Subject: Driverless tracked tractor for vineyards

Hello,

We contract for wine growers who can't find drivers for mowing, tilling and spraying. We need an autonomous tracked tractor that works between the rows with the implements they already own. We expect to sell 30 a year at about 110,000 euros, so one may cost 70,000 euros to build.

The implements fix the rear. They need a category 2 three-point hitch to ISO 730, a 35 mm six-spline power take-off to ISO 500 type 1 at 540 rpm, and two half-inch ISO 7241-A hydraulic couplers. The heaviest implement weighs 800 kg. The hitch must give 12 kN at the lower balls and raise them by at least 550 mm. The shaft should deliver at least 25 kW.

The rows and nets allow a width of 1.9 m and a height of 2.1 m, aerials included. We want 250 mm of clearance under the belly. The headlands are short, so with a bare hitch it must turn on the spot within a 4.5 m circle. It should reach 5 km/h and work on slopes of 10 degrees with the implement raised. Ready to work, without an implement, it may weigh 3 tonnes and press the ground with 25 kPa on average, because compacted soil costs our customers yield.

It runs a seven-hour shift on one filling or charge, in mud, dust and stones. Growers service it in their own yard.

People will be nearby. Anyone at any corner must be able to stop it, and so must a supervisor at a distance. It must also stop by itself if its controls fail.

Regards

## Design

**What the rows and implements demand**

The heaviest case is 3.0 t of tractor with 800 kg on the hitch. Turning on the spot loads the tracks most. With 0.7 of side friction and 1.84 m of belt on the ground, the turning moment is 0.7 x 37.3 kN x 1.84 m / 4 = 12 kNm. Over 1.324 m between the tracks that is 9.1 kN a side. Rolling adds about 1.5 kN, so each track needs 10.6 kN on level ground.

For soil pressure, 29.4 kN / 25 kPa asks for 1.18 m2, or belts at least 320 mm wide at this length. I take 380 mm belts, which give 21 kPa at 3.0 t. The width over them is 1,704 mm.

**Seven hours without refilling**

At 60% of 55 kW, a shift takes 231 kWh. A battery pack of 140 Wh/kg would weigh 1.65 t of the 3 t allowed. At an assumed 200 euros per kWh it would also take 46,000 of the 70,000 euros. The diesel needs 231 x 0.23 / 0.84 = 63 litres. The tank holds 584 x 375 x 347 mm = 76 litres at its filling level.

Shafts and gearboxes to two tracks and a power take-off would fill the space between the belts. Hoses go round corners, so the drive is hydraulic. Two 45 cm3 pumps sit in line on the engine and give 111 l/min each. The front one feeds the tracks; the rear one feeds hitch, power take-off and couplers. A heavy mower therefore can't draw oil away from the steering.

**Track drive and tension**

A sprocket at the front would pull the whole upper run when driving forward. I put it at the rear and raise its axis to 730 mm, away from stones. A separate 360 mm idler below it turns the belt up, so no small roller has to do that under full pull.

Each travel drive is bought whole, with motor, 20:1 reducer, bearings, face seal and spring-applied brake. In low range, 50 cm3 at 250 bar gives 199 Nm x 20 x 0.8 = 3.2 kNm. At the cords' 251 mm radius that is 12.7 kN, against 10.6 needed on the level. A 10° slope adds 37.3 kN x sin 10° / 2 = 3.2 kN a side. That makes 13.8 kN, which only the 280 bar peak covers, so this short turn is to be tested. In high range, 40 l/min through 30 cm3 gives about 64 rpm, or 6 km/h.

Peak pull in reverse loads the front idler with 14.3 kN x (cos 10° + cos 24°) = 27 kN. The recoil spring is fitted at 28 kN, to stay still until a stone gets into the belt. The 1 kN between them must also cover the slack run's tension and the spring's tolerance; if it doesn't, the reverse pressure has to come down. Grease ahead of a ram sets the tension and gives 60 mm of take-up.

The drive stands on a 15 mm upright, stiffened by two ribs and a plate that make a box. I estimate about 150 MPa there at full recoil, to be confirmed with strain gauges.

**A frame that carries, a hood that doesn't**

A load-bearing skin would save tubes, but every service opening would weaken it. The loads go through two 80 x 160 x 6 rails and two 160 x 160 x 5 cross beams in S355. If one beam end takes a whole side, 18.6 kN x 0.296 m = 5.5 kNm gives about 37 MPa, which leaves room for shocks. Each track unit hangs on two dowels, which take the shear, and eight M14 bolts.

The hood is 2 mm DC01 sheet. It stands 10 mm off the frame on shim packs, and its screws float 3.5 mm each way, because a welded frame is never true to a millimetre.

**Lifting 800 kg, turning 540 rpm**

The lift rods meet the lower links 390 mm from their pivots, and the balls are at 800 mm. So 12 kN at the balls asks 24.6 kN of the rods and 9.4 kNm of the rockshaft. Two 63 mm cylinders at 180 bar push with 56 kN each. Their shortest lever, at the top of the lift, is 175 mm: 19.6 kNm before losses. The arms move the rods 318 mm and the balls 650 mm.

For the power take-off, a 63 cm3 motor at 210 bar gives 211 Nm. A 54:18 gear pair makes it 530 Nm after losses, or 30 kW. The motor lies ahead of the rear plate, above the stub, and only 139 mm of gearbox stands behind the plate. A motor straight on the stub would need about three times the displacement for the same torque.

**Making thirty a year**

Press tools and large castings can't be repaid at 30 machines. Plates, tanks and hoods are laser cut, folded and welded, and tubes are sawn. This asks for straight folds, relieved corners and flat flanges. Axles, rollers, pins and the grease parts are turned. The sprocket is laser cut from 25 mm wear steel. The idlers are the exception: their webbed wheels are sand cast in ductile iron, which needs only a simple pattern, and then turned. The gear case and cover are milled from aluminium plate; the gears are hobbed and case hardened. Engine, pumps, valves, belts, bearings, seals, cooler, lift rods and the electronics except the control board are bought.

**Hoses, leads and stopping**

Oil leaves the tank through a 63 mm bore at 1.2 m/s and returns by cooler and filter to the tank's other half, behind a baffle. The main 12 V feed follows the frame rail on the side away from the exhaust. One sealed box at the tail holds the control board, navigation computer, satellite receiver and safety relay. A stereo camera and a radar look forward from the grille, and a second radar looks back.

Four stop buttons and a radio stop open a two-channel safety relay. The control board and the computer each hold one permit relay in its circuit by sending pulses. Any loss cuts the valve supply and the engine; then the dump valves open and the springs close the brakes.

The buttons stand at the four corners, 960 mm above the ground, on bent tubes welded to the front posts and the rear plate. With their boxes they reach 760 + 53 + 39 = 852 mm from the centre line, level with the belts' outer edges. On the posts and the hood they would be more than 300 mm further in, and a moving belt could catch an arm that reaches over it.

**Building and servicing**

The frame is welded first. Then come the valve deck, the power unit, slid in from the front, cooler, exhaust, gearbox, tanks and hitch. Track units are built complete with their belts and bolted on, and batteries and electronics follow. The hoods are lowered over all this, then the nose and panels go on. In the yard, side panels, tail panel and tank covers come off alone. Wheels are greased from outside, and belt tension is set through a hatch.

**Check against the brief**

- Width: met, 1,704 mm. Height: met, 1,882 mm at the aerials.
- Clearance: met, 299 mm under the track mounts.
- Turning circle: met, about 3.8 m with a bare hitch.
- Speed: met by calculation, 6 km/h.
- Hitch: 12 kN met through the whole lift; 650 mm of travel, met. The cylinders are the stops, with only 0.5 to 1 mm to spare at each end.
- Shaft power: met by calculation, 30 kW. Full shaft power with hard pulling at 6 km/h would ask more than 55 kW, so the tractor must then slow down.
- Implement interfaces: met for the sizes of balls, pins, splines and couplers. The balls' height is missed: about 230 to 880 mm above the ground, where ISO 730 asks for 200 at most and 950 at least. The lift rods need more adjustment, or the cylinders a longer stroke. The stub's square locking groove is to be tested with the growers' drive shafts.
- Mass: to be weighed. The budget is 2.5 t, but the pieces add up to about 2.7 t dry, with some 0.13 t of oil and fuel to come.
- Ground pressure: met, 21 kPa, if the mass stays within 3 t.
- Slope: to be tested, above all turning on the spot with the implement raised, which needs more than 250 bar. I estimate a holding moment of 1.45 times the tipping moment with the implement raised. The computer ramps its braking and limits reverse to 2 km/h then.
- Shift: met by calculation, 63 of 76 litres.
- Stopping: to be tested. There is a button at each corner, 852 mm out like the belts' edges, so nobody reaches over a belt for it. Before release all four must be tried in the rows for snagging shoots or nets.
- Mud and dust: to be tested. Laser-cut panel edges are coated as cut, so rust may start there; they must be rounded before coating.
- Cost: not costed, so the 70,000 euros aren't shown. The diesel, the bought drives and the absence of press tools serve it, but prices and shop hours must be added up before release.

design.py (build123d, millimetres) builds the pieces and their assembly, and ends with product, the parts list, where each made piece names the folder of its shop programs. Its other words: bodies: what moves as one, the first standing still; joins: how the copies of a body hold; joints: a tree, each at 0 in the pose drawn; stops: copies that meet at the end of a range; loops: pins that close a linkage; couples: gears, screws, belts and cables; rolls: how it runs on the floor; springs: their two ends; cables: drawn only; order: each copy with the way it comes from, and how far; show: about six seconds of the product at work; along: threaded on before the wire is fixed; carries: the load of its use; yearly: how many are made in a year; spec: the ratings, loads, sizes and flows of such a product; drives: what moves each axis; tools: tool points with their payload; tolerances: datums, sizes and fits that matter, by piece. Part 1 of 6:

FILE: design.py
"""Autonomous tracked vineyard tractor: diesel engine, hydraulic tracks, three-point hitch and power take-off.

z is up, y runs from the grille to the hitch, and the tractor's left is +x.
"""

import math
from functools import cache

from build123d import *


X, Y, Z = Vector(1, 0, 0), Vector(0, 1, 0), Vector(0, 0, 1)
SIDES = (-1, 1)  # right, left
CUT = Mode.SUBTRACT
PITCH = {3: 0.5, 4: 0.7, 5: 0.8, 6: 1, 8: 1.25, 10: 1.5, 12: 1.75, 14: 2, 16: 2, 20: 2.5, 24: 3, 30: 3.5}
CLEAR = {3: 3.4, 4: 4.5, 5: 5.5, 6: 6.6, 8: 9, 10: 11, 12: 13.5, 14: 15.5, 16: 17.5, 20: 22}
FINE = {12: 1, 14: 1.5, 16: 1.5, 20: 1.5, 22: 1.5}  # pitches of sensors, plugs and couplers
HEX = {6: (10, 4), 8: (13, 5.3), 10: (16, 6.4), 12: (18, 7.5), 14: (21, 8.8), 16: (24, 10), 24: (36, 15)}  # ISO 4017: across flats, head
BUTTON = {4: (7.6, 2.2, 2.5), 5: (9.5, 2.75, 3), 6: (10.5, 3.3, 4)}  # ISO 7380: head, height, key
CAP = {3: (5.5, 2.5), 4: (7, 3), 5: (8.5, 4), 8: (13, 6), 10: (16, 8), 12: (18, 10)}  # ISO 4762: head, key
CLINCH = {5: (6.4, 8.7, 2), 6: (8.7, 11, 4)}  # clinch nuts: hole, body, height
RIVET_HOLE, RIVET_HEAD, TIGHT = 11, 1.5, 0.02  # of M8 rivet nuts; interference of bearing rings in their N7 and m6 seats


def ring_of(count, radius, start=0):
    return [(radius * math.cos(a), radius * math.sin(a)) for a in (math.radians(start + 360 * k / count) for k in range(count))]


def paired(*points):
    """The points and their mirror images across the centre line."""
    return [(s * u, v) for u, v in points for s in (SIDES if u else (1,))]


# Nose and hoods
SKIN, SKIN_R = 2, 3  # sheet and inside bend radius
SEAM = 0.85  # each edge stands back this far from a welded corner
FACE_X, SIDE_X = 362, 458  # half widths of the flat front and of the sides
CHIN_Z, BROW_Z, ROOF_Z, SHOULDER_Z, SILL_Z = 730, 1390, 1682, 1598, 1005
CHAMFER_Y, CHAMFER_Z = 90, 1342
BROW_ANGLE = 36
BROW_Y = (ROOF_Z - BROW_Z) / math.tan(math.radians(BROW_ANGLE))
SHOULDER_Y = CHAMFER_Y + (SHOULDER_Z - CHAMFER_Z) / math.tan(math.radians(BROW_ANGLE))
JAW_Y = (250, 540)  # the cheek's lower edge climbs between these
NOSE_Y, HOOD_Y, TAIL_Y, HOOD_GAP = 600, 1565, 2480, 2
CHEEK_WINDOW = [(152, 775), (532, 1040), (532, 1570), (152, 1305)]
RIB_T, RIB_W, LOOM_Z, GROMMET_D = 4, 45, 1605, 40
NOSE_BOLTS = paired((432, 1070), (432, 1270), (432, 1470))
BROW_PANEL, BROW_PANEL_AT = (660, 460), 248  # size, and its middle up the brow
BROW_SLOT, BROW_SLOT_X, BROW_SLOT_PITCH, BROW_SLOT_AT = (220, 13), 155, 53.5, -6
BRIGHT_BROW_SCREWS, DARK_BROW_SCREWS = paired((0, 205), (202, -210)), paired((202, 205), (315, 98), (315, -104), (0, -210))
BROW_SCREWS = BRIGHT_BROW_SCREWS + DARK_BROW_SCREWS
SIDE_PANEL, SIDE_PANEL_Y, SIDE_PANEL_Z = (862, 544), 1091, 1290
SIDE_SLOT, SIDE_SLOT_PITCH = (172, 13), (266, 53)
PANEL_SCREW_Z = [1510 - 88 * k for k in range(6)]
TANK_WINDOW = (1590, 2270, 1110, 1535)  # y and z
SILL_SCREW_Y, POST_SCREW_Z = (1545, 1620, 1900, 2180), PANEL_SCREW_Z[::2]  # the first holds the front hood, the others the rear one
TAIL_WALL_Z, TAIL_INSET = 1235, 6
TAIL_PANEL, TAIL_LAP, TAIL_SCREWS = (600, 425), 25, paired((287, 1275), (287, 1440), (287, 1605))
SPLICE_AT, RESET_AT, TAIL_UNITS, BUTTON_HOLE = (2400, 1450), (2400, 1370), paired((370, 1500)), 22.3  # where the stop buttons' leads part, inside the flanks; reset button; rear radar and horn
STATION_Z, STATION_H, STATION_SCREWS = 960, 53, [(0, -44), (0, 44)]  # stop buttons at the corners
COWL, COWL_Y, COWL_H, COWL_GAP = (700, 1300), 1600, 62, 5  # pale cover over the hot-air outlets
COWL_POSTS = paired((290, -590), (290, -130), (290, 130), (290, 590))
COWL_SLOT, COWL_SLOT_PITCH, COWL_ROWS = (125, 18), (284, 30), 40
FRONT_VENTS, REAR_VENTS = (1130, 1350), (1850, 2070)  # y of the outlets in the roofs
DISH_Y = (-50, -480)  # satellite antennas on the cowl
BEACON, AERIALS = (-285, 2385), [(250, 2385), (120, 2440)]

# Grille and camera
GRILLE, GRILLE_Z, GRILLE_T, BORDER_T = (662, 578), 1059, 1.5, 4
GRILLE_FIELD = (602, 532)
GRILLE_SLOT, GRILLE_SLOT_X, GRILLE_SLOT_PITCH, GRILLE_SLOT_TOP = (236, 24), 156, 56, 8
BRIGHT_SCREWS, DARK_SCREWS = paired((0, 278), (316, 188), (316, -188), (0, -278)), paired((192, 278), (192, -278))
BORDER_SCREWS = BRIGHT_SCREWS + DARK_SCREWS
SHIELD = (191, 265, 92, 47)  # camera plate: half width and height of its top edge, then of its bottom edge
SHIELD_SCREWS = paired((0, 257), (122, 257), (153, 199), (102, 91), (0, 56))
SURROUND, SURROUND_T, SURROUND_SINK, CAMERA_Z, LENS_BASE, LENS_D = (236, 104), 11, 4, 198, 120, 33
SURROUND_CORNER, LENS_FIELD, LENS_SINK = 27, (192, 66), 3
SURROUND_SCREWS, BRACKET_SCREWS = paired((0, 43), (70, 43), (70, -43), (0, -43)), paired((108, 0))
DISPLAY, DISPLAY_Z = (93, 55), 111
BRACKET_DEPTH, BRACKET_T = 34, 4
SENSOR_SCREWS = paired((35, CAMERA_Z), (35, DISPLAY_Z))

# Belts and wheels; (y, z) pairs
TRACK_X, BELT_W, BELT_LINKS, BELT_PHASE = 662, 380, 57, 0.25  # the first pocket lies a quarter of a pitch round the sprocket
BELT_IN, BELT_OUT, LUG_OUT, HORN_IN = 15, 12, 45, 50  # measured from the steel cords
IDLER, IDLER_R, IDLER_W, IDLER_HUB = (295, 400), 240, 40, 53
SPROCKET, SPROCKET_ROOT, SPROCKET_TIP, SPROCKET_TEETH, SPROCKET_T = (2210, 730), 236, 266, 15, 25
REAR_IDLER_R, REAR_IDLER_HUB = 180, 79
REAR_IDLER = (2320, LUG_OUT + BELT_IN + REAR_IDLER_R)
ROLLER_R, ROLLER_HALF, WAIST_R, WAIST_HALF = 80, 99, 38, 48
ROLLER_Y, ROLLER_Z = (480, 750, 1130, 1540, 1950), LUG_OUT + BELT_IN + ROLLER_R
WHEEL_BEARING, WHEEL_SEAL = (30, 72, 19), (40, 72, 12)  # NJ 306 in grease behind a cassette seal
SEAT_DEPTH, COLLAR_L, AXLE_D, WHEEL_BORE, AXLE_BOLT, AXLE_TAP = 35, 18.5, 40, 46, 16, 28
SEAL_SINK, LABYRINTH, COLLAR_FLANGE = 3.5, (80, 3), (78, 4.5)  # each collar's flange covers the seal, 1 mm clear in a recess of the wheel
SEAL_LIPS, LIP_PRESS = (4.5, 7.5, 10.5), 0.7  # from the dirt side; how far the sleeve bends each lip
GREASE_WAY, GREASE_OUTLET = 10, 6  # along each axle, and out between its bearings
AXLE_SLOT, AXLE_PLAY, AXLE_SHORT = 30.4, 0.5, 1.5  # an axle slides into two slots, with play at each collar, and ends short of their outer faces
AXLE_WASHER = (17, 45, 6)  # DIN 6340

# Track frames; x is measured from the belt's middle
BEAM_HALF, BEAM_T, BEAM_R, BEAM_Y, BEAM_Z = 110, 8, 10, (335, 2255), (110, 275)
WEB_IN, WEB_T, WEB_Y, WEB_TOP = 77, 15, 340, 490  # the upright plates on the beam
FORK_T, FORK_H, FORK_Y, BRIDGE_Y = 20, 90, (245, 605), 560
GUIDE_BAR, GUIDE_Y, GUIDE_PLAY = 20, (345, 755), 1.5
TAKE_UP, LET_OFF, RECOIL = 60, 40, 25  # from its place in a new belt an idler goes forward for wear, back for fitting, and further back on its spring
FORK_STOP_Y, FORK_STOP_D, FORK_STOP_PLAY = 460, 24, 0.5  # a bolt through the outer upright ends the take-up
RAM_D, BARREL_D, BARREL_L, BARREL_BASE, NIPPLE_AT, NIPPLE_D = 40, 65, 215, 45, 54, 14
GREASE_ROOM, VALVE_SEAT, VALVE_SEAT_L, BONDED_SEAL = (38, 20), 29.5, 32, (14.7, 22, 1.5)  # the port opens ahead of the O-ring's bore; its flat, from the axis
RAM_NOSE, RAM_GROOVE, RAM_CORD = (36, 0, 22), (34.4, 30, 34.8), 3.5  # grease flows round the nose; the O-ring's groove (diameter, from, to) and its cord
RAM_Y, SEAT_Y, SEAT_D, SEAT_T, RAM_BODY, RAM_TAIL = BRIDGE_Y + FORK_T + BARREL_BASE + LET_OFF, 862, 144, 15, 50, 30
SPRING_WIRE, SPRING_D, SPRING_COILS, SPRING_FREE, SPRING_L = 28, 144, 7, 364, 315  # 28 kN as fitted; peak pull in reverse puts 27 on the idler
ABUTMENT_Y, ABUTMENT_T = SEAT_Y + SEAT_T + SPRING_L, 20
RAM_L, RAM_THREAD = ABUTMENT_Y + 12 - RAM_Y, (24, 90)  # to its thread; diameter and length of that
RAM_RELIEF = (19.6, RAM_L, RAM_L + 6)
HATCH, HATCH_Y, HATCH_BOLTS, HATCH_WINDOW = (215, 76, 4), 624, paired((92, 0)), (150, 56)  # the window spans the whole travel of the valve
EAR_R, CHEEK_EYE = 155, 62  # of the inner upright round the drive, and of the rear idler's cheek, on which it stands
DRIVE_RIB_T, DRIVE_RIB_H, DRIVE_RIB_Y = 10, 90, [SPROCKET[0] + s * 142 for s in SIDES]  # a rib each side of the drive's flange
RIB_PLATE_T, RIB_PLATE_Z, GUSSET_H = 8, (330, 620), 215  # a plate across the ribs makes a box of them
DRIVE_PILOT, DRIVE_DRUM, DRIVE_FLANGE, DRIVE_BOLTS = 190, 200, 264, ring_of(9, 116, 90)

# Main frame
RAIL, RAIL_X, RAIL_TOP, RAIL_Y = (80, 160, 6), 366, 632, (480, 2330)
CROSS_BEAM, CROSS_BEAM_Y = (160, 160, 5), (900, 1750)
CROSS_BEAM_Z = RAIL_TOP - RAIL[1] - CROSS_BEAM[1] / 2
MOUNT_PLATE, MOUNT_BOLTS, MOUNT_DOWEL = (290, 186, 15), paired((117, 58), (117, -58)), 16
MOUNT_X = TRACK_X - WEB_IN - WEB_T
BUMPER_D, BUMPER_WALL, BUMPER_R, BUMPER_X, BUMPER_Y, CAP_T = 76.1, 5, 160, 356, 150, 10
BUMPER_Z, BUMPER_LEG = RAIL_TOP - BUMPER_D / 2, RAIL_Y[0] - CAP_T - BUMPER_Y
TOW_PLATE, TOW_Y, TOW_Z, TOW_CHEEK_X, TOW_CHEEK_T = (218, 124, 12), 72, 560, 92, 20
TRAY, TRAY_Y = (724, 300, 10), 292
BATTERY, BATTERY_X, BATTERY_Y = (330, 172, 220), 175, 245
STRAP_BOLTS, STRAP_T, RIM_T = paired((0, 0), (350, 0)), 6, 4
ISOLATOR_Y, ISOLATOR_SCREWS = 385, paired((76, 0))
EARTH_Y, EARTHS, LUG_PALM, LUG_L = 422, [(-190, -X), (240, -X), (290, Y), (-150, Y)], 2.6, 37  # x of each earth bolt, and the way its lug points
BELLY_T, BELLY_W, BELLY_BOLTS = 4, 630, paired(*[(x, y) for x in (90, 270) for y in CROSS_BEAM_Y])
DECK, DECK_Y, DECK_BOLT_Y = (800, 720, 8), 1910, (1590, 2040, 2245)

# Upper frame
TUBE, TUBE_W, TUBE_WALL = 50, 40, 5  # posts and rails are the narrower across the tractor
SHIM, SHIM_SIZE, FLOAT_HOLE, PENNY_WASHER = 10, 30, 13, (6.4, 25, 3)  # the hoods stand a shim pack off the welded frame; their M6 screws float 3.5 each way, and thick washers bridge the holes
POST_X, POST_Y, POST_Z = SIDE_X - SKIN - SHIM - TUBE_W / 2, (682, 1500, 2305), (520, 1540)
STOP_X, STOP_Y = TRACK_X + BELT_W / 2 - STATION_H - 39, (80, 2530)  # seats of the button boxes: the mushrooms end level with the belts' outer edges
STOP_TUBE, STOP_CRANK, STOP_PLATE = (33.7, 3.2, 80), 600, (40, 106, 6)  # diameter, wall and bend; x of the front arms' long stretch; width, height and thickness
TOP_Z, BEARER_Z, BOX_TIE_Z = POST_Z[1] + TUBE / 2, 1045, 1280
HOOD_SCREWS = [*[(y, BEARER_Z) for y in SILL_SCREW_Y], *[(POST_Y[2], z) for z in POST_SCREW_Z]]
PANEL_SCREWS = [(y, z) for y in POST_Y[:2] for z in PANEL_SCREW_Z]
BEARER_Y, TIE_HOLES = (1590, 2245), (-310, -100, 100, 310)
HOOD_POSTS, HOOD_POST, HOOD_POST_TAP = paired(*[(310, y) for y in POST_Y[:2]]), (20, ROOF_Z - SKIN - SHIM - POST_Z[1] - TUBE), 18
BULKHEAD_STUDS, BULKHEAD_STUD = paired((POST_X, 900)), (HOOD_POST[0], POST_Y[0] - TUBE / 2 - SHIM - RIB_T - NOSE_Y)
COOLER_BOLT_Z, PAD, COOLER_T = (800, 1380), (40, 30), 110
COOLER_Y = POST_Y[0] - TUBE / 2 - RIVET_HEAD - PAD[1]
RADIATOR_CAP, RADIATOR_HOLE, WATER_PORTS = (290, COOLER_Y + COOLER_T + 50), 100, ((-105, 1480), (-215, 725))  # water comes in at the top, and leaves at the bottom
FAN_GUARD, FAN_GUARD_AT, FAN_GUARD_T = (586, 285, 110), (282, 871, 1055), 2  # each half: height, width, depth; its outer rear edge, too near the engine for a finger
FAN_GUARD_BOLTS = [(776, 880), (776, 1280)]

# Engine and hydraulics
ENGINE_Y, CRANK_Z, FAN_RISE = 1500, 850, 230  # rear face of the flywheel housing; crank; fan above the crank
BLOCK_X, FOOT_X, FOOT_Y, FOOT_T, FOOT_W, FOOT_BOLTS = 170, 210, (1000, 1440), 12, 110, paired((32, 100))
ENGINE_MOUNT, MOUNT_PAD = (75, 40), (76, 90, 12)
FOOT_Z = RAIL_TOP + MOUNT_PAD[2] + ENGINE_MOUNT[1]
SAE4_PILOT, SAE4_RIM, SAE4_BOLTS = 361.95, 410, ring_of(12, 190.5, 15)  # SAE J617 no. 4 flywheel housing
SAE_B_PILOT, SAE_B_BOLTS = 101.6, paired((73, 0))  # SAE J744 B two-bolt flange
PUMP_PLATE_T, PUMP_SPIGOT, COUPLING_BOLTS, FLYWHEEL_FACE = 15, 5, ring_of(6, 120), -45
PUMP_SPLINE, PUMP_SHAFT_L, PUMP_SPLINE_L = (15, 21.8, 24.98), 46, 33  # SAE J744 B-B, 16/32 pitch: teeth, root and tip; straight flanks
COUPLING_TEETH, COUPLING_HUB_Z, HUB_SCREW_AT = (30, 86, 96), (11, 29, 47), (24, 14, 38)  # the hub's front, the end of its teeth and its rear, from the flywheel
PULLEY_Y, PULLEY_R, FAN_R, ALTERNATOR = -664, (70, 60, 32), 236, (200, 115)  # pulleys of crank, fan and alternator; the alternator from the crank
SILENCER, CLEANER, STAND_Z, STAND_BOLTS = (170, 1255, 1425), (-190, 1190, 1425), 1305, paired((42, 0))
SILENCER_L, PIPE_D, PIPE_WALL, PIPE_R, PIPE_Y, PIPE_TOP, PIPE_LAP = 420, 50, 2, 100, 825, ROOF_Z, 40  # the tailpipe ends level with the roof
PIPE_RUN = (SILENCER[1] - SILENCER_L / 2 - PIPE_Y, PIPE_TOP - SILENCER[2])
FLAP_HINGE, FLAP_PIN = (-40, 3), 6  # from the pipe's mouth
CAP_OPENING, CAP_OPENING_AT = (150, 78), (SILENCER[0] - 18, PIPE_Y)  # in the roof; the rain cap has room in it as the engine rocks on its mounts
INTAKE_AT, INTAKE_D, INTAKE_L, INTAKE_FLANGE, INTAKE_SCREWS, CLEANER_INLET_Y = (-365, 1460), 60, 140, 4, [(0, -48), (0, 48)], 1200  # through the bulkhead, beside the cooler
VALVE_X, VALVE_Y, SECTION_W, SECTION_COUNT = 225, 1680, 64, {-1: 2, 1: 3}
GALLERY, GALLERY_Y, PORT_X, OUTLET_Z, ELBOW_Z, ELBOW_STEP = 60, 78, 24, 90, 145, 40  # heights are above the deck
SECTIONS = {s: [(SECTION_W * (k - 0.5), ELBOW_Z + ELBOW_STEP * (n - 1 - k)) for k in range(n)] for s, n in SECTION_COUNT.items()}  # each one's place, and the height of its elbows
VALVE_EXTRA = {s: SECTION_W * (n - 2) for s, n in SECTION_COUNT.items()}
VALVE_BOLTS = {s: paired((60, -115), (60, 115 + VALVE_EXTRA[s])) for s in SIDES}
PUMP_SECTIONS, PUMP_PORT, ROTOR_D, ROTOR_Z = (16, 236), 195, 80, (85, 160)
PUMP_PORT_Y = [ENGINE_Y + PUMP_PLATE_T + z + PUMP_PORT for z in PUMP_SECTIONS]
SUCTION, SUCTION_HOSE, SUCTION_TAIL, REGULATOR = (205, 75), 76, 50, (115, 98)  # the pumps' common inlet and their load-sensing ports, from the crank
FILTER_AT, FILTER_BOLTS, FILTER_PORT = (-360, 1880), [(0, -77), (0, 77)], 160
TANK_L, TANK_W, TANK_H, TANK_T, TANK_R, TANK_X, TANK_Y, TANK_INSET = 590, 390, 410, 3, 5, 205, 1625, 6
RUNNER = (40, BEARER_Y[1] - BEARER_Y[0] + 40, 8)
TANK_Z = BEARER_Z + TUBE / 2 + RIVET_HEAD + RUNNER[2]
FILLER_AT, FILLER_SCREWS, NECK, NECK_TOP, NECK_FLANGE = (270, 1960), ring_of(3, 36, 90), (60, 3), ROOF_Z + 30, (90, 6)
LARGE_SPIGOT, SMALL_SPIGOT, DRAIN_BOSS, BAFFLE_Y = (40, 35, 56, 50), (10, 7.5, 24, 35), (40, 15), 300  # tail, bore, collar, length
SUCTION_PORT, SUCTION_FLANGE, SUCTION_BORE, SUCTION_BOLTS = (-SUCTION[0], 1720), (110, 110, 12), 63, paired((42, 42), (42, -42))  # 1.2 m/s at full flow
COCK_FLANGE, COCK_TAIL, FUEL_COCK_L = 10, 70, 42
RETURN_PORT, FUEL_FEED, FUEL_RETURN = (FILTER_AT[0], 2115), (205, 1710), (255, 2045)
LEAK_PORTS = [(-45, 2050), (-145, 2070), (-374, 2185), (-45, 2185)]  # from the pumps, the PTO motor and both travel drives
DRAINS, BOSS_HOLE, PROBE_AT, PROBE_HEAD = paired((362, 1720)), 20, (120, 2150), 35
STANDPIPE, STANDPIPE_R, STANDPIPE_FALL, SIPHON_HOLE = (20, 2, 330), 40, 200, 3  # tube, wall and rise; the tanks are filled to 350
STRAINER, STRAINER_THREAD, STRAINER_PITCH, STRAINER_NIPPLE = (150, 212), (75.18, 25), 2.309, 60  # ISO 228 G 2 1/2
DIFFUSER, DIFFUSER_HOLES = (200, 100, 60), (5, 36, 24)  # length, width and height; count, pitch and size in each wall
CLEAN_OUT, CLEAN_OUT_RIM, CLEAN_OUT_AT = (200, 280), 30, [(150, 210), (445, 210)]  # one opening in each half of the oil tank, from its front lower corner
CLEAN_OUT_BOLTS = paired((115, 0), (115, 110), (115, -110), (55, 155), (55, -155))
CLEAN_OUT_T, TANK_GASKET, GASKET_SQUEEZE, TANK_COVER_T = 10, 2, 0.3, 5

# Hitch to ISO 730 category 2: 28.7 balls with 825 between them and 125 of sway; 25.5 top pin in 25.7 eyes
PLATE_Y, PLATE_T, PLATE_Z = RAIL_Y[1], 20, (440, 1205)
REAR_Y = PLATE_Y + PLATE_T
LINK_X, ARM_X, BALL_X = 250, 340, 435  # the links' pivots; arms, cylinders and lift rods; the implement's balls
BALL_D, BALL_W, BALL_BORE, BALL_TANG = 56, 45, 28.7, 50
LUG_T, LUG_GAP, LUG_REACH, PIN_D = 15, 47, 60, 28
PIN_GRIP, LUG_STEP, STAY_X = LUG_GAP + 2 * LUG_T, (LUG_GAP + LUG_T) / 2, ARM_X + LUG_GAP + LUG_T
LUG_X = (LINK_X - LUG_STEP, LINK_X + LUG_STEP, STAY_X + LUG_STEP)
KEEPER, KEEPER_BOLT = (56, 36, 6), 32
PIN_GROOVE = (20, -0.1, KEEPER[2] + 0.1)  # a pin is held at this end only, so the width over its lugs doesn't matter
LINK_PIVOT, LINK_L, LINK_T, LINK_H = (REAR_Y + LUG_REACH, 520), 800, 25, 90
BAR_RUN = (BALL_X - LINK_X, LINK_L - 2 * BALL_TANG)  # of a link's bar, between its ball ends
SPLAY, BAR_L = math.degrees(math.atan2(*BAR_RUN)), math.hypot(*BAR_RUN)
ROD_AT, STAY_AT = BAR_L * (ARM_X - LINK_X) / BAR_RUN[0], 530  # along the bar
ROD_GAP, ROD_GRIP, ROD_THREAD, FLOAT, SPRING_PIN = 27, 55, (30, 200, 265), 40, (6, 40, 1.2, 1.3, 0.72)
SPRING_PIN_AT = ROD_GRIP + 1 + SPRING_PIN[0] / 2
STAY_TUBE, STAY_ROD, STAY_FLOOR, SWAY, LOCK_AT, LOCK_D = 45, 30, 150, 24, 330, 16  # a stabiliser's stroke each way swings its ball by 125
ROCKSHAFT, SHAFT_D, JOURNAL_D, SHAFT_SHOULDER, BLOCK_W, BLOCK_FOOT, BLOCK_BOLT = (2420, 1100), 60, 50, 385, 40, 30, 72
ROD_PIN = (LINK_PIVOT[0] + BALL_TANG + ROD_AT * math.cos(math.radians(SPLAY)), ROCKSHAFT[1])
RAM_PIN, CYLINDER_FOOT = (2710, ROCKSHAFT[1]), (LINK_PIVOT[0], 670)
BLOCK_X0, BLOCK_BORE, BLOCK_R, BLOCK_HALF, BLOCK_FILLET = SHAFT_SHOULDER + 0.5, 55, 46, 95, 10.5
CYLINDER_CLOSED, CYLINDER_STROKE, CYLINDER_BORE, CYLINDER_BASE, CYLINDER_PISTON, CYLINDER_PORT = 425, 200, 63, 70, 40, 85
TOP_PIVOT, TOP_LINK_L, TOP_DROOP, TOP_GAP, TOP_PIN_D, TOP_BORE, TOP_REST = (LINK_PIVOT[0], 1005), 760, 26, 52, 25.5, 25.7, (72, -25)
TOP_GRIP, TOP_REST_L, TOP_BALL = TOP_GAP + 2 * LUG_T, 100, (50, 32, TOP_GAP - 1)  # ball, collars and width
ANGLE_SCREWS, ANGLE_TAP, MAGNET, MAGNET_HOLDER, COUPLERS = paired((38, 0)), 10, (8, 3), (24, 12), [(200, 685), (260, 685)]

# Power take-off with an ISO 500 type 1 stub; sizes along the shafts are from the rear plate
PTO_Z, MODULE, WHEEL_TEETH, PINION_TEETH, BACKLASH = 680, 4, 54, 18, 0.2
GEAR_CENTRES = MODULE * (WHEEL_TEETH + PINION_TEETH) / 2
CASE_R, CASE_WALL, CASE_FLOOR, CASE_H, COVER_T = (144, 96), 26, 40, 104, 35
GEAR_Z, GEAR_SEAT, HUB_D, MOTOR_SHAFT, KEY = (60, 100), 45, 75, 25, (14, 9, 50)
HUB_Z = (CASE_FLOOR + 4, GEAR_Z[1])
MOTOR_PILOT, MOTOR_TAP, SCREW_SINK = (SAE_B_PILOT + 0.05, 10), 23, (18, 15)
MOTOR_BOLTS = [(u, v + GEAR_CENTRES) for u, v in SAE_B_BOLTS]
PTO_BEARING, PTO_SEAL = (40, 80, 18), (40, 62, 7)  # 6208-2RS
BEARING_SEAT, END_PLAY = PTO_BEARING[1] - TIGHT, 0.3
STUB_D, STUB_ROOT, STUB_END, SPLINE_W, SPLINE_L = 34.9, 28.2, 274, 8.6, 76
SPLINE_FROM, SEAL_END = STUB_END - SPLINE_L, CASE_H + COVER_T + 6
LOCK_GROOVE = (29.4, STUB_END - 38 - 5.5, STUB_END - 38 + 5.5)
SPLINE_FOOT = STUB_ROOT / 2 * math.tan(math.radians(30)) - SPLINE_W / 2 / math.cos(math.radians(30))  # half the flat between two splines
KEYWAY_DEPTH, WHEEL_KEYWAY, MOTOR_KEYWAY = 5.5, (KEY[0], GEAR_SEAT / 2 + 3.8), (8, MOTOR_SHAFT / 2 + 3.3)  # DIN 6885: width, and reach from the axis
BEARING_Z = (CASE_FLOOR - PTO_BEARING[2], CASE_H)
PINION_Z, SHAFT_AXES = (BEARING_Z[0], BEARING_Z[1] + PTO_BEARING[2]), ((0, 0), (0, GEAR_CENTRES))
RELIEF_D, RELIEF_H, PASS_D, DOWEL_D, DOWEL_DEPTH, LEAD_IN = 68, 2, 50, 8, 12, 0.8
DOWEL_SLOT = (DOWEL_D + 2, DOWEL_D + 0.04)  # in the cover, for an ISO 2338 m6 pin: length along the line of the dowels, and width
WALL_MID = [r - CASE_WALL / 2 for r in CASE_R]
CASE_BOLTS = paired(*[ring_of(1, WALL_MID[0], a)[0] for a in (20, -25, -68)], *[(u, v + GEAR_CENTRES) for u, v in ring_of(1, WALL_MID[1], 55)])
PICKUP_L = CASE_H + COVER_T - GEAR_Z[1] - 1
GUARD, GUARD_RISE, GUARD_T, GUARD_TAP = (291, 216), 20, 3, 16  # ISO 500 master shield: 285 wide inside, its roof 125 above the axis
DOWELS, GUARD_BOLTS, PICKUP_AT, PLUG_AT, DRAIN_AT = paired((WALL_MID[0], 0)), paired((68, 45), (68, -45)), (0, -MODULE * WHEEL_TEETH / 2), (58, 150), (42, -100)

# Electronics box; places are (x, z) from its middle, seen from behind
BOX, BOX_T, BOX_Z = (460, 345, 105), 2, (TOP_Z + BOX_TIE_Z) / 2
BOX_STRAP, CHASSIS, GLAND_OUT = (660, 40, 4), (430, 250, 6), 42
BOX_Y, BOX_BOLTS = PLATE_Y + RIVET_HEAD + BOX_STRAP[2], paired((TIE_HOLES[3], TOP_Z), (TIE_HOLES[3], BOX_TIE_Z))
LID, FLANGE_T, LID_RIM, GASKET = (504, 389, 3), 5, (15, 4), (12, 6)  # width and thickness: the rim lets the gasket be squeezed by a third
LID_SCREWS = paired((244.5, 140), (244.5, -140), (244.5, 0), (120, 187), (120, -187))
CHASSIS_TOP = BOX_T + CHASSIS[2]
GLANDS = paired(*[(x, -1) for x in (0, 65, 130, 165, 200)], *[(18 + 36 * k, 1) for k in range(6)])  # x, and bottom or top wall
BOARD, BOARD_AT, BOARD_HOLES, BOARD_LIFT = (160, 130, 1.6), (-110, -55), paired((75, 60), (75, -60), (0, 60), (0, -60)), 10
SOCKETS = {"J1": (60, 56), "J2": (42, 56), "J3": (37, -56), "J4": (-37, -56), "J5": (-42, 56), "J6": (18, 56), "J8": (-62, 27), "J9": (66, -6), "J10": (66, 6)}  # on the board
COMPUTER_AT, RADIO_AT, RELAY_AT, FUSES_AT, REMOTE_AT = (115, 55), (-130, 70), (60, -65), (160, -65), (-10, 75)
COMPUTER, RADIO, RELAY, FUSES, REMOTE = (150, 110, 60), (130, 70, 35), (45, 90, 85), (70, 80, 45), (45, 70, 60)
MODULES = ((COMPUTER_AT, COMPUTER), (RADIO_AT, RADIO), (RELAY_AT, RELAY), (FUSES_AT, FUSES), (REMOTE_AT, REMOTE))
MODULE_SCREWS = [(u + s * (size[0] / 2 + 7), v) for (u, v), size in MODULES for s in SIDES]


# ---- Modelling aids


def at(x, y, z, up=Z, along=None):
    """A place whose z axis points up, and whose x axis points along."""
    return Plane((x, y, z), x_dir=along or (Y if abs(up.X) > 0.9 else X), z_dir=up).location


def slab(xs, ys, zs, radius=0, mode=Mode.ADD):
    """Adds a block between these limits; radius rounds its upright edges."""
    with BuildSketch(Plane.XY.offset(min(zs)), mode=Mode.PRIVATE) as outline:
        with Locations((sum(xs) / 2, sum(ys) / 2)):
            Rectangle(abs(xs[1] - xs[0]), abs(ys[1] - ys[0]))
        if radius:
            fillet(outline.vertices(), radius)
    extrude(outline.sketch, abs(zs[1] - zs[0]), mode=mode)


def boss(start, way, d, length, mode=Mode.ADD):
    """Adds a cylinder that runs from start along way."""
    with Locations(at(*start, up=way)):
        Cylinder(d / 2, length, align=(Align.CENTER, Align.CENTER, Align.MIN), mode=mode)


def holes(points, d):
    """Cuts round holes in the open sketch."""
    with Locations(*points):
        Circle(d / 2, mode=CUT)


def drilled(place, d, depth, thread=0):
    """Cuts a blind hole against the z axis of place; with thread, it is tapped that deep."""
    core = (d - PITCH[d] if thread else d) / 2
    mouth = [(d / 2, -thread), (core, -thread)] if thread else []
    with BuildSketch(Plane.XZ, mode=Mode.PRIVATE) as section:
        Polygon((0, 0), (d / 2, 0), *mouth, (core, -depth), (0, -depth - core * math.tan(math.radians(31))), align=None)
    add(place * Solid.revolve(section.sketch.face(), 360, Axis.Z), mode=CUT)


def tap_depth(d, thread):
    return thread + 2.5 * PITCH[d]


def half_section(steps, bores=(), lead=0.5):
    """Section of a turned piece about z: steps and bores are (diameter, from, to); outside corners get a lead-in."""
    with BuildSketch(Plane.XZ, mode=Mode.PRIVATE) as section:
        for rows, mode in ((steps, Mode.ADD), (bores, CUT)):
            for d, z0, z1 in rows:
                with Locations((d / 4, (z0 + z1) / 2)):
                    Rectangle(d / 2, z1 - z0, mode=mode)
        face = section.face()
        metal = lambda v: sum(face.is_inside((v.X + a, v.Y + b, 0)) for a in (-0.01, 0.01) for b in (-0.01, 0.01))
        if lead:
            chamfer([v for v in section.vertices() if v.X > 0.1 and metal(v) == 1], lead)
    return section.sketch


def groove(root, z0, z1, d):
    revolve(half_section([(d + 1, z0, z1)], [(root, z0, z1)], 0), Axis.Z, mode=CUT)


def keyway(size, zs):
    slab((0, size[1]), (-size[0] / 2, size[0] / 2), zs, mode=CUT)


def bent(corners, t, r):
    """Section of bent sheet: corners lie on one face, the metal is to their left, and r is the inside radius."""
    points = [Vector(c) for c in corners]
    left = [(b - a).normalized().rotate(Axis.Z, 90) for a, b in zip(points, points[1:])]
    mitres = [left[0], *((a + b) / (1 + a.dot(b)) for a, b in zip(left, left[1:])), left[-1]]
    backs = [p + m * t for p, m in zip(points, mitres)]
    with BuildSketch(mode=Mode.PRIVATE) as section:
        Polygon(*points, *backs[::-1], align=None)
        for k in range(1, len(points) - 1):
            inner, outer = (backs[k], points[k]) if left[k - 1].cross(left[k]).Z > 0 else (points[k], backs[k])
            for corner, radius in ((inner, r), (outer, r + t)):
                fillet(section.vertices().sort_by_distance(corner)[0], radius)
    return section.sketch


def wrapped(circles):
    """The outline of a band drawn taut round circles (u, v, radius), given anticlockwise; and where it leaves each."""
    pairs = list(zip(circles, circles[1:] + circles[:1]))
    leave = [math.atan2(b[1] - a[1], b[0] - a[0]) - math.acos((a[2] - b[2]) / math.dist(a[:2], b[:2])) for a, b in pairs]
    on = lambda c, angle: (c[0] + c[2] * math.cos(angle), c[1] + c[2] * math.sin(angle))
    edges = []
    for k, (a, b) in enumerate(pairs):
        middle = leave[k - 1] + (leave[k] - leave[k - 1]) % math.tau / 2
        edges += [Edge.make_three_point_arc(on(a, leave[k - 1]), on(a, middle), on(a, leave[k])), Edge.make_line(on(a, leave[k]), on(b, leave[k]))]
    return Wire(edges), leave


def hull(*circles):
    return Face(wrapped(list(circles))[0])


def box_section(w, h, wall):
    with BuildSketch(mode=Mode.PRIVATE) as section:
        RectangleRounded(w, h, 1.5 * wall)
        RectangleRounded(w - 2 * wall, h - 2 * wall, 0.5 * wall, mode=CUT)
    return section.sketch


def tray(w, h, depth, t, r, open_side=False):
    """Adds a sheet on z = 0 whose edges are folded up, with relieved corners; open_side leaves the -y edge flat."""
    back = r + t + 0.5
    across = [(-w / 2, depth), (-w / 2, 0), (w / 2, 0), (w / 2, depth)]
    along = [(-h / 2 + back, 0)] if open_side else [(-h / 2, depth), (-h / 2, 0)]
    extrude(Plane.XZ * bent(across, t, r), h / 2 - back, both=True)
    extrude(Plane.YZ * bent([*along, (h / 2, 0), (h / 2, depth)], t, r), w / 2 - back, both=True)


def inset(corners, amounts):
    """The flat convex outline through corners, each edge moved in by its amount."""
    normal = (corners[1] - corners[0]).cross(corners[2] - corners[1]).normalized()
    ways = [(b - a).normalized() for a, b in zip(corners, corners[1:] + corners[:1])]
    moved = []
    for k, corner in enumerate(corners):
        sine = ways[k - 1].cross(ways[k]).dot(normal)
        moved.append(corner + (ways[k] * amounts[k - 1] - ways[k - 1] * amounts[k]) / sine)
    return moved


# ---- Nose, grille and hoods

BROW = Plane((0, 0, BROW_Z), x_dir=X, z_dir=Z.rotate(Axis.X, BROW_ANGLE))
BROW_PLACE = BROW.location * Location((0, BROW_PANEL_AT, 0))
GRILLE_PLACE = at(0, 0, GRILLE_Z, up=-Y)
HOOD_SECTION = [(SIDE_X, SILL_Z), (SIDE_X, SHOULDER_Z), (FACE_X, ROOF_Z), (-FACE_X, ROOF_Z), (-SIDE_X, SHOULDER_Z), (-SIDE_X, SILL_Z)]


def make_nose():
    """Front, brow and the first stretch of the roof, folded from one strip."""
    with BuildPart() as nose:
        extrude(Plane.YZ * bent([(NOSE_Y, ROOF_Z), (BROW_Y, ROOF_Z), (0, BROW_Z), (0, CHIN_Z)], SKIN, SKIN_R), FACE_X - SEAM, both=True)
        for place, opening, screws in ((GRILLE_PLACE, (596, 526), BORDER_SCREWS), (BROW_PLACE, (580, 370), BROW_SCREWS)):
            with BuildSketch(Plane(place)):
                RectangleRounded(*opening, 20)
                with Locations(*screws):
                    Circle(CLINCH[5][0] / 2)
            extrude(amount=-SKIN, mode=CUT)
    return nose.part


@cache
def make_left_cheek():
    """The nose's side, with the chamfer, the corner facet and the shoulder folded off its edges."""
    edge = [Vector(SIDE_X, y, z) for y, z in ((NOSE_Y, SHOULDER_Z), (SHOULDER_Y, SHOULDER_Z), (CHAMFER_Y, CHAMFER_Z), (CHAMFER_Y, CHIN_Z))]
    rim = [Vector(FACE_X, y, z) for y, z in ((NOSE_Y, ROOF_Z), (BROW_Y, ROOF_Z), (0, BROW_Z), (0, CHIN_Z))]
    facets = [[edge[k + 1], edge[k], rim[k], rim[k + 1]] for k in range(3)]
    normals = [(f[1] - f[0]).cross(f[2] - f[1]).normalized() for f in facets]
    setbacks = [(SKIN_R + SKIN) * math.tan(math.radians(n.get_angle(X)) / 2) for n in normals]
    flat = inset([*edge, Vector(SIDE_X, NOSE_Y, CHIN_Z)], [*setbacks, 0, 0])
    with BuildPart() as cheek:
        extrude(Face(Wire.make_polygon(flat)), SKIN, dir=-X)
        for k, (facet, normal) in enumerate(zip(facets, normals)):
            extrude(Face(Wire.make_polygon(inset(facet, [setbacks[k], SEAM * (k > 0), SEAM, SEAM * (k < 2)]))), SKIN, dir=-normal)
            way = (flat[k + 1] - flat[k]).normalized()
            start, end = flat[k] + way * 2 * SKIN * (k > 0), flat[k + 1] - way * 2 * SKIN * (k < 2)  # relief where two folds meet
            root = Face(Wire.make_polygon([start, end, end - X * SKIN, start - X * SKIN]))
            revolve(root, Axis(start - X * (SKIN + SKIN_R), X.cross(normal)), normal.get_angle(X))
        with BuildSketch(Plane.YZ.offset(SIDE_X)) as openings:
            Polygon(*CHEEK_WINDOW, align=None)
            fillet(openings.vertices(), 25)
            Polygon((JAW_Y[0], CHIN_Z), (NOSE_Y, CHIN_Z), (NOSE_Y, SILL_Z), (JAW_Y[1], SILL_Z), align=None)
        extrude(amount=-SKIN, mode=CUT)
    return cheek.part


def make_right_cheek():
    with BuildPart() as cheek:
        add(mirror(make_left_cheek(), Plane.YZ, mode=Mode.PRIVATE))
    return cheek.part


def hood_inside(low, margin=0):
    """The hood's inside section down to low, drawn in by margin."""
    corners = inset([Vector(x, low if z == SILL_Z else z) for x, z in HOOD_SECTION], [SKIN + margin] * 5 + [0])
    with BuildSketch(mode=Mode.PRIVATE) as section:
        Polygon(*corners, align=None)
        fillet([v for v in section.vertices() if v.Y > low + 1], SKIN_R + 1)
    return section.sketch


def make_nose_rib():
    with BuildPart() as rib:
        with BuildSketch(Plane.XZ):
            add(hood_inside(SILL_Z))
            add(hood_inside(SILL_Z, RIB_W), mode=CUT)
            holes(NOSE_BOLTS, CLEAR[6])
        extrude(amount=RIB_T)
    return rib.part


def make_bulkhead():
    """Closes the front hood round the cooler, so that the fan draws through the nose."""
    with BuildPart() as bulkhead:
        with BuildSketch(Plane.XZ):
            add(hood_inside(CHIN_Z))
            with Locations((0, CRANK_Z + FAN_RISE + 25)):
                RectangleRounded(620, 660, 20, mode=CUT)
            holes(NOSE_BOLTS, CLINCH[6][0])
            holes([(0, LOOM_Z)], GROMMET_D)  # camera leads
            holes(BULKHEAD_STUDS, FLOAT_HOLE)
            holes([INTAKE_AT], INTAKE_D + 2)
            holes([(INTAKE_AT[0] + u, INTAKE_AT[1] + v) for u, v in INTAKE_SCREWS], 5)
        extrude(amount=-RIB_T)
    return bulkhead.part


def hood_shell(y0, y1, vents):
    extrude(Plane.XZ.offset(-y1) * bent(HOOD_SECTION, SKIN, SKIN_R), y1 - y0, dir=-Y)
    with BuildSketch(Plane.XY.offset(ROOF_Z), mode=Mode.PRIVATE) as roof:
        with Locations(*[(0, y) for y in vents]):
            with GridLocations(250, 1, 2, 1):
                RectangleRounded(210, 150, 20)  # hot-air outlets
        with Locations(*[(x, COWL_Y + y) for x, y in COWL_POSTS if y0 < COWL_Y + y < y1]):
            Circle(CLINCH[5][0] / 2)
    extrude(roof.sketch, -SKIN, mode=CUT)


def make_front_hood():
    with BuildPart() as hood:
        hood_shell(NOSE_Y, HOOD_Y, FRONT_VENTS)
        with BuildSketch(Plane.YZ):
            with Locations((SIDE_PANEL_Y, SIDE_PANEL_Z)):
                RectangleRounded(SIDE_PANEL[0] - 100, SIDE_PANEL[1] - 70, 20)
            with Locations(*PANEL_SCREWS):
                Circle(CLINCH[5][0] / 2)
            with Locations(HOOD_SCREWS[0]):
                Circle(FLOAT_HOLE / 2)
        extrude(amount=SIDE_X, both=True, mode=CUT)
        with BuildSketch(Plane.XY.offset(ROOF_Z)):
            with Locations(CAP_OPENING_AT):
                SlotOverall(*CAP_OPENING)
        extrude(amount=-SKIN, mode=CUT)
        for place, d in ((RADIATOR_CAP, RADIATOR_HOLE), *((p, FLOAT_HOLE) for p in HOOD_POSTS)):
            boss((*place, ROOF_Z), -Z, d, SKIN, CUT)
    return hood.part


def make_rear_hood():
    y0, y1, z0, z1 = TANK_WINDOW
    with BuildPart() as hood:
        hood_shell(HOOD_Y + HOOD_GAP, TAIL_Y, REAR_VENTS)
        with BuildSketch(Plane.YZ):
            with Locations(((y0 + y1) / 2, (z0 + z1) / 2)):
                RectangleRounded(y1 - y0, z1 - z0, 25)
            with Locations(*HOOD_SCREWS[1:]):
                Circle(FLOAT_HOLE / 2)
        extrude(amount=SIDE_X, both=True, mode=CUT)
        boss((SIDE_X, *RESET_AT), -X, BUTTON_HOLE, SKIN, CUT)
        for x, y in (BEACON, *AERIALS):
            boss((x, y, ROOF_Z), -Z, 16.5, SKIN, CUT)
        for x, y in paired(FILLER_AT):
            boss((x, y, ROOF_Z), -Z, NECK_FLANGE[0] + 10, SKIN, CUT)
    return hood.part


def make_tail_wall():
    with BuildPart() as wall:
        with BuildSketch(Plane.XZ):
            add(hood_inside(TAIL_WALL_Z))
            holes(TAIL_UNITS, BUTTON_HOLE)
            holes(TAIL_SCREWS, CLINCH[5][0])
            with Locations((0, TAIL_WALL_Z)):
                RectangleRounded(TAIL_PANEL[0] - 2 * TAIL_LAP, 2 * (TAIL_PANEL[1] - TAIL_LAP), 20, mode=CUT)
        extrude(amount=SKIN)
    return wall.part


def make_tail_panel():
    """Comes off for the fuses and the control board."""
    middle = TAIL_WALL_Z + TAIL_PANEL[1] / 2
    with BuildPart() as panel:
        with BuildSketch(Plane.XZ):
            with Locations((0, middle)):
                RectangleRounded(*TAIL_PANEL, 20)
                with GridLocations(2 * BROW_SLOT_X - 40, BROW_SLOT_PITCH, 2, 6):
                    SlotOverall(*BROW_SLOT, mode=CUT)
            holes(TAIL_SCREWS, CLEAR[5])
        extrude(amount=-SKIN)
    return panel.part

def make_heat_shield():
    """Keeps the engine's air from the electronics, which draw theirs from below and through the tail panel."""
    with BuildPart() as wall:
        with BuildSketch(Plane.XZ):
            add(hood_inside(TANK_Z, 4))
            Rectangle(2 * POST_X - TUBE_W - 2, 2 * ROOF_Z, mode=Mode.INTERSECT)
            with Locations((0, ROOF_Z)):
                RectangleRounded(360, 2 * (ROOF_Z - LOOM_Z) - 30, 15, mode=CUT)  # the loom passes here
        extrude(amount=SKIN)
    return wall.part


def make_brow_panel():
    with BuildPart() as panel:
        with BuildSketch():
            RectangleRounded(*BROW_PANEL, 45)
            with Locations((0, BROW_SLOT_AT)), GridLocations(2 * BROW_SLOT_X, BROW_SLOT_PITCH, 2, 7):
                SlotOverall(*BROW_SLOT, mode=CUT)
            holes(BROW_SCREWS, CLEAR[5])
        extrude(amount=SKIN)
    return panel.part


def make_side_panel():
    with BuildPart() as panel:
        with BuildSketch(Plane.YZ):
            RectangleRounded(*SIDE_PANEL, 35)
            with GridLocations(*SIDE_SLOT_PITCH, 3, 9):
                SlotOverall(*SIDE_SLOT, mode=CUT)
            holes([(y - SIDE_PANEL_Y, z - SIDE_PANEL_Z) for y, z in PANEL_SCREWS], CLEAR[5])
        extrude(amount=SKIN / 2, both=True)
    return panel.part


def make_cowl():
    """Built upside down: its outer face lies on z = 0. Hot air leaves by its slots and its open rear."""
    with BuildPart() as cowl:
        tray(*COWL, COWL_H, SKIN, SKIN_R, open_side=True)
        with BuildSketch():
            with GridLocations(*COWL_SLOT_PITCH, 2, COWL_ROWS):
                SlotOverall(*COWL_SLOT)
            with Locations(*COWL_POSTS):
                Circle(CLEAR[5] / 2)
            with Locations(*[(0, y) for y in DISH_Y]):
                Circle(16.5 / 2)
            with Locations(*paired((FILLER_AT[0], COWL_Y - FILLER_AT[1]))):
                Circle(60)  # a hand reaches the filler caps
        extrude(amount=SKIN, mode=CUT)
    return cowl.part


def shield(margin=0):
    """The camera plate's outline, grown by margin."""
    top_x, top, low_x, low = SHIELD
    with BuildSketch(mode=Mode.PRIVATE) as outline:
        Polygon(*inset([Vector(low_x, low), Vector(top_x, top), Vector(-top_x, top), Vector(-low_x, low)], [-margin] * 4), align=None)
        fillet(outline.vertices(), max(10 + margin, 5))
    return outline.sketch


def make_grille():
    with BuildPart() as grille:
        with BuildSketch():
            RectangleRounded(GRILLE[0] - 1, GRILLE[1] - 1, 55)
            with Locations(*paired(*[(GRILLE_SLOT_X, GRILLE_SLOT_TOP - k * GRILLE_SLOT_PITCH) for k in range(5)])):
                SlotOverall(*GRILLE_SLOT, mode=CUT)
            add(shield(), mode=CUT)
            holes(BORDER_SCREWS, CLEAR[5])
        extrude(amount=GRILLE_T)
    return grille.part


def make_border():
    with BuildSketch() as field:
        RectangleRounded(*GRILLE_FIELD, 35)
        add(shield(8), mode=CUT)
        fillet([v for v in field.vertices() if abs(v.X) < SHIELD[0] + 20 and v.Y > GRILLE_FIELD[1] / 2 - 0.1], 14)
    with BuildPart() as border:
        with BuildSketch():
            RectangleRounded(*GRILLE, 55)
            add(field.sketch, mode=CUT)
            add(shield(-18), mode=CUT)
            holes(BORDER_SCREWS, CLEAR[5])
            holes(SHIELD_SCREWS, 5)
        extrude(amount=BORDER_T)
    return border.part


def make_camera_plate():
    with BuildPart() as plate:
        with BuildSketch():
            add(shield())
            holes(SHIELD_SCREWS, CLEAR[5])
            with Locations((0, DISPLAY_Z)):
                RectangleRounded(*DISPLAY, 2, mode=CUT)
            holes(paired((LENS_BASE / 2, CAMERA_Z)), LENS_D + 1)
            holes([(u, v + CAMERA_Z) for u, v in SURROUND_SCREWS], 4)
            holes([(u, v + CAMERA_Z) for u, v in BRACKET_SCREWS], CLEAR[4])
        extrude(amount=BORDER_T)
    return plate.part


def make_camera_surround():
    with BuildPart() as surround:
        with BuildSketch() as outline:
            Rectangle(*SURROUND)
            chamfer(outline.vertices(), SURROUND_CORNER)
            fillet(outline.vertices(), 24)
        extrude(amount=SURROUND_T)
        fillet(surround.edges().group_by(Axis.Z)[-1], 3)
        with BuildSketch(Plane.XY.offset(SURROUND_T)):
            RectangleRounded(*LENS_FIELD, 26)
        extrude(amount=-LENS_SINK, taper=35, mode=CUT)
        with Locations(*[(u, v, SURROUND_T) for u, v in SURROUND_SCREWS + BRACKET_SCREWS]):
            CounterBoreHole(CLEAR[4] / 2, 4.2, SURROUND_SINK)
        with Locations(*paired((LENS_BASE / 2, 0))):
            Hole(LENS_D / 2 + 0.5)
    return surround.part


def make_camera_bracket():
    """A hat behind the camera plate, whose back is z = 0; the camera and the radar are screwed to its web."""
    half, foot = 92, 122
    with BuildPart() as bracket:
        section = bent([(foot, 0), (half, 0), (half, -BRACKET_DEPTH), (-half, -BRACKET_DEPTH), (-half, 0), (-foot, 0)], BRACKET_T, BRACKET_T)
        extrude(Plane.XZ.offset(-CAMERA_Z) * section, 15, both=True)
        slab((-50, 50), (DISPLAY_Z - 15, CAMERA_Z), (-BRACKET_DEPTH - BRACKET_T, -BRACKET_DEPTH), 5)
        with Locations(*SENSOR_SCREWS):
            Hole(CLEAR[4] / 2)
        with Locations(*[(u, v + CAMERA_Z) for u, v in BRACKET_SCREWS]):
            Hole(2)
    return bracket.part


def make_stereo_camera():
    with BuildPart() as camera:
        slab((-87, 87), (-15, 15), (-BRACKET_DEPTH, -1), 14)
        for x, _ in paired((LENS_BASE / 2, 0)):
            boss((x, 0, -1), Z, LENS_D, 1 + BORDER_T + SURROUND_T - LENS_SINK)
            with Locations((x, 0, 3)):
                Sphere(11)
        for x, _ in SENSOR_SCREWS[:2]:
            boss((x, 0, -BRACKET_DEPTH), Z, 4, 8, CUT)
    return camera.part


def make_range_sensor():
    with BuildPart() as sensor:
        slab((-52, 52), (-32, 32), (-BRACKET_DEPTH, -0.2), 4)
        slab((-DISPLAY[0] / 2 + 0.3, DISPLAY[0] / 2 - 0.3), (-DISPLAY[1] / 2 + 0.3, DISPLAY[1] / 2 - 0.3), (-1, 3), 2)
        for x, _ in SENSOR_SCREWS[2:]:
            boss((x, 0, -BRACKET_DEPTH), Z, 4, 8, CUT)
    return sensor.part


# ---- Track units


def belt_path(out=0):
    """The belt's run at this height above its cords; it starts where it meets the sprocket."""
    wheels = [(*SPROCKET, SPROCKET_ROOT), (*IDLER, IDLER_R), (ROLLER_Y[0], ROLLER_Z, ROLLER_R), (*REAR_IDLER, REAR_IDLER_R)]
    return wrapped([(y, z, r + BELT_IN + out) for y, z, r in wheels])


def make_belt():
    """Endless rubber track: a steel core with two guide horns under each pair of lugs, and a tooth pocket between cores."""
    cords = belt_path()[0]
    shares = [(k / 2 + BELT_PHASE) / BELT_LINKS for k in range(2 * BELT_LINKS)]
    points = [(cords.position_at(share), cords.tangent_at(share)) for share in shares]
    places = [at(0, p.X, p.Y, up=Vector(0, t.Y, -t.X)) for p, t in points]
    with BuildPart() as lug:
        for z, inner, outer, pad, bar in ((-2, 25, BELT_W / 2 - 1, 42, 32), (LUG_OUT, 31, BELT_W / 2 - 9, 30, 19)):
            with BuildSketch(Plane.XY.offset(z)):
                Polygon((inner, -pad), (82, -pad), (100, -bar), (outer, -bar), (outer, bar), (100, bar), (82, pad), (inner, pad), align=None)
        loft(ruled=True)
    with BuildPart() as horn:
        for z, w, length in ((-BELT_IN + 5, 24, 40), (-HORN_IN, 15, 22)):
            with BuildSketch(Plane.XY.offset(z)), Locations((34, 0)):
                Rectangle(w, length)
        loft(ruled=True)
    with BuildPart() as belt:
        extrude(Plane.YZ * Face(belt_path(BELT_OUT)[0], [belt_path(-BELT_IN)[0]]), BELT_W / 2, both=True)
        with Locations(*places[::2]):
            Box(36, 62, 50, mode=CUT)
        with Locations(*[p * Rotation(0, 0, turn) for p in places[1::2] for turn in (0, 180)]):
            add([lug.part, horn.part])
        slab((-BELT_W, BELT_W), (0, TAIL_Y), (-LUG_OUT, 0), mode=CUT)  # the ground flattens the lugs that come round the rollers
    return belt.part


def axle_slot(turn, mode=CUT):
    """A slot that ends round the axle, and opens the way of turn."""
    with BuildSketch(mode=Mode.PRIVATE) as slot:
        SlotCenterPoint((50, 0), (0, 0), AXLE_SLOT)
    add(slot.sketch.rotate(Axis.Z, turn), mode=mode)


def make_track_beam():
    """A channel, open below; its walls stand on the rollers' axles."""
    (y0, y1), (z0, z1) = BEAM_Y, BEAM_Z
    with BuildPart() as beam:
        extrude(Plane.XZ.offset(-y1) * bent([(BEAM_HALF, z0), (BEAM_HALF, z1), (-BEAM_HALF, z1), (-BEAM_HALF, z0)], BEAM_T, BEAM_R), y1 - y0, dir=-Y)
        with BuildSketch(Plane.YZ):
            Polygon((y0, z0), (y0 + 95, z0), (y0, z0 + 60), align=None)
            with Locations(*[(y, ROLLER_Z) for y in ROLLER_Y]):
                axle_slot(-90, Mode.ADD)
        extrude(amount=BEAM_HALF, both=True, mode=CUT)
        slab((-28, 28), (y0 - 30, IDLER[0] + LET_OFF + RECOIL + 225), (z1 - BEAM_T, z1), 12, CUT)  # room for the idlers
        slab((-28, 28), (REAR_IDLER[0] - REAR_IDLER_R - 12, y1 + 30), (z1 - BEAM_T, z1), 12, CUT)
    return beam.part


def make_idler_cheek():
    """Lapped inside each wall of the beam, for the rear idler."""
    top, eye = BEAM_Z[1] - BEAM_T - BEAM_R - 2 - REAR_IDLER[1], CHEEK_EYE
    with BuildPart() as cheek:
        with BuildSketch(Plane.YZ) as outline:
            Polygon((-250, -110), (-120, -110), (0, -eye), (0, top), (-250, top), align=None)
            Circle(eye)
            axle_slot(-90)
            fillet(outline.vertices().filter_by(lambda v: eye - 1 < math.hypot(v.X, v.Y) < eye + 15), 4)
        extrude(amount=FORK_T / 2, both=True)
    return cheek.part


def axle_notch():
    with Locations((WEB_Y, IDLER[1])):
        SlotCenterToCenter(2 * (IDLER[0] + LET_OFF + RECOIL - WEB_Y), AXLE_WASHER[1] + 5, mode=CUT)


def make_drive_web():
    """The inner upright: it guides the fork, takes the cross beams and carries the travel drive."""
    rear, heel = SPROCKET[0] + EAR_R, BEAM_Z[1] + 20
    with BuildPart() as web:
        with BuildSketch(Plane.YZ):
            Polygon((WEB_Y, BEAM_Z[1]), (REAR_IDLER[0], BEAM_Z[1]), (REAR_IDLER[0], heel), (rear, heel), (rear, WEB_TOP), (WEB_Y, WEB_TOP), align=None)
            add(hull((*SPROCKET, EAR_R), (SPROCKET[0] - 320, WEB_TOP - 60, 50), (rear - 50, WEB_TOP - 60, 50)))
            holes([REAR_IDLER], 2 * CHEEK_EYE)
            axle_notch()
            holes([SPROCKET], DRIVE_PILOT + 0.5)
            holes([(SPROCKET[0] + u, SPROCKET[1] + v) for u, v in DRIVE_BOLTS], CLEAR[14])
            holes([(y + u, CROSS_BEAM_Z + v) for y in CROSS_BEAM_Y for u, v in MOUNT_BOLTS], 14)
            holes([(y, CROSS_BEAM_Z) for y in CROSS_BEAM_Y], MOUNT_DOWEL)
        extrude(amount=WEB_T / 2, both=True)
    return web.part


def make_guide_web():
    with BuildPart() as web:
        with BuildSketch(Plane.YZ):
            Polygon((WEB_Y, BEAM_Z[1]), (ABUTMENT_Y + 170, BEAM_Z[1]), (ABUTMENT_Y + 45, WEB_TOP), (WEB_Y, WEB_TOP), align=None)
            axle_notch()
            with Locations((HATCH_Y, IDLER[1])):
                RectangleRounded(*HATCH_WINDOW, 12, mode=CUT)
            holes([(HATCH_Y + u, IDLER[1]) for u, _ in HATCH_BOLTS], 8)
            holes([(FORK_STOP_Y, IDLER[1])], FORK_STOP_D)
        extrude(amount=WEB_T / 2, both=True)
    return web.part


def make_hatch():
    with BuildPart() as hatch:
        with BuildSketch():
            RectangleRounded(*HATCH[:2], 14)
            holes(HATCH_BOLTS, CLEAR[8])
        extrude(amount=HATCH[2])
    return hatch.part


def make_guide_bar():
    with BuildPart() as bar:
        with BuildSketch():
            Rectangle(GUIDE_BAR, GUIDE_BAR)
        extrude(amount=GUIDE_Y[1] - GUIDE_Y[0])
    return bar.part


def make_abutment():
    with BuildPart() as plate:
        with BuildSketch(Plane.XZ):
            with Locations((0, (BEAM_Z[1] + WEB_TOP) / 2 - IDLER[1])):
                Rectangle(2 * WEB_IN, WEB_TOP - BEAM_Z[1])
            Circle(RAM_TAIL / 2 + 0.2, mode=CUT)
        extrude(amount=-ABUTMENT_T)
    return plate.part
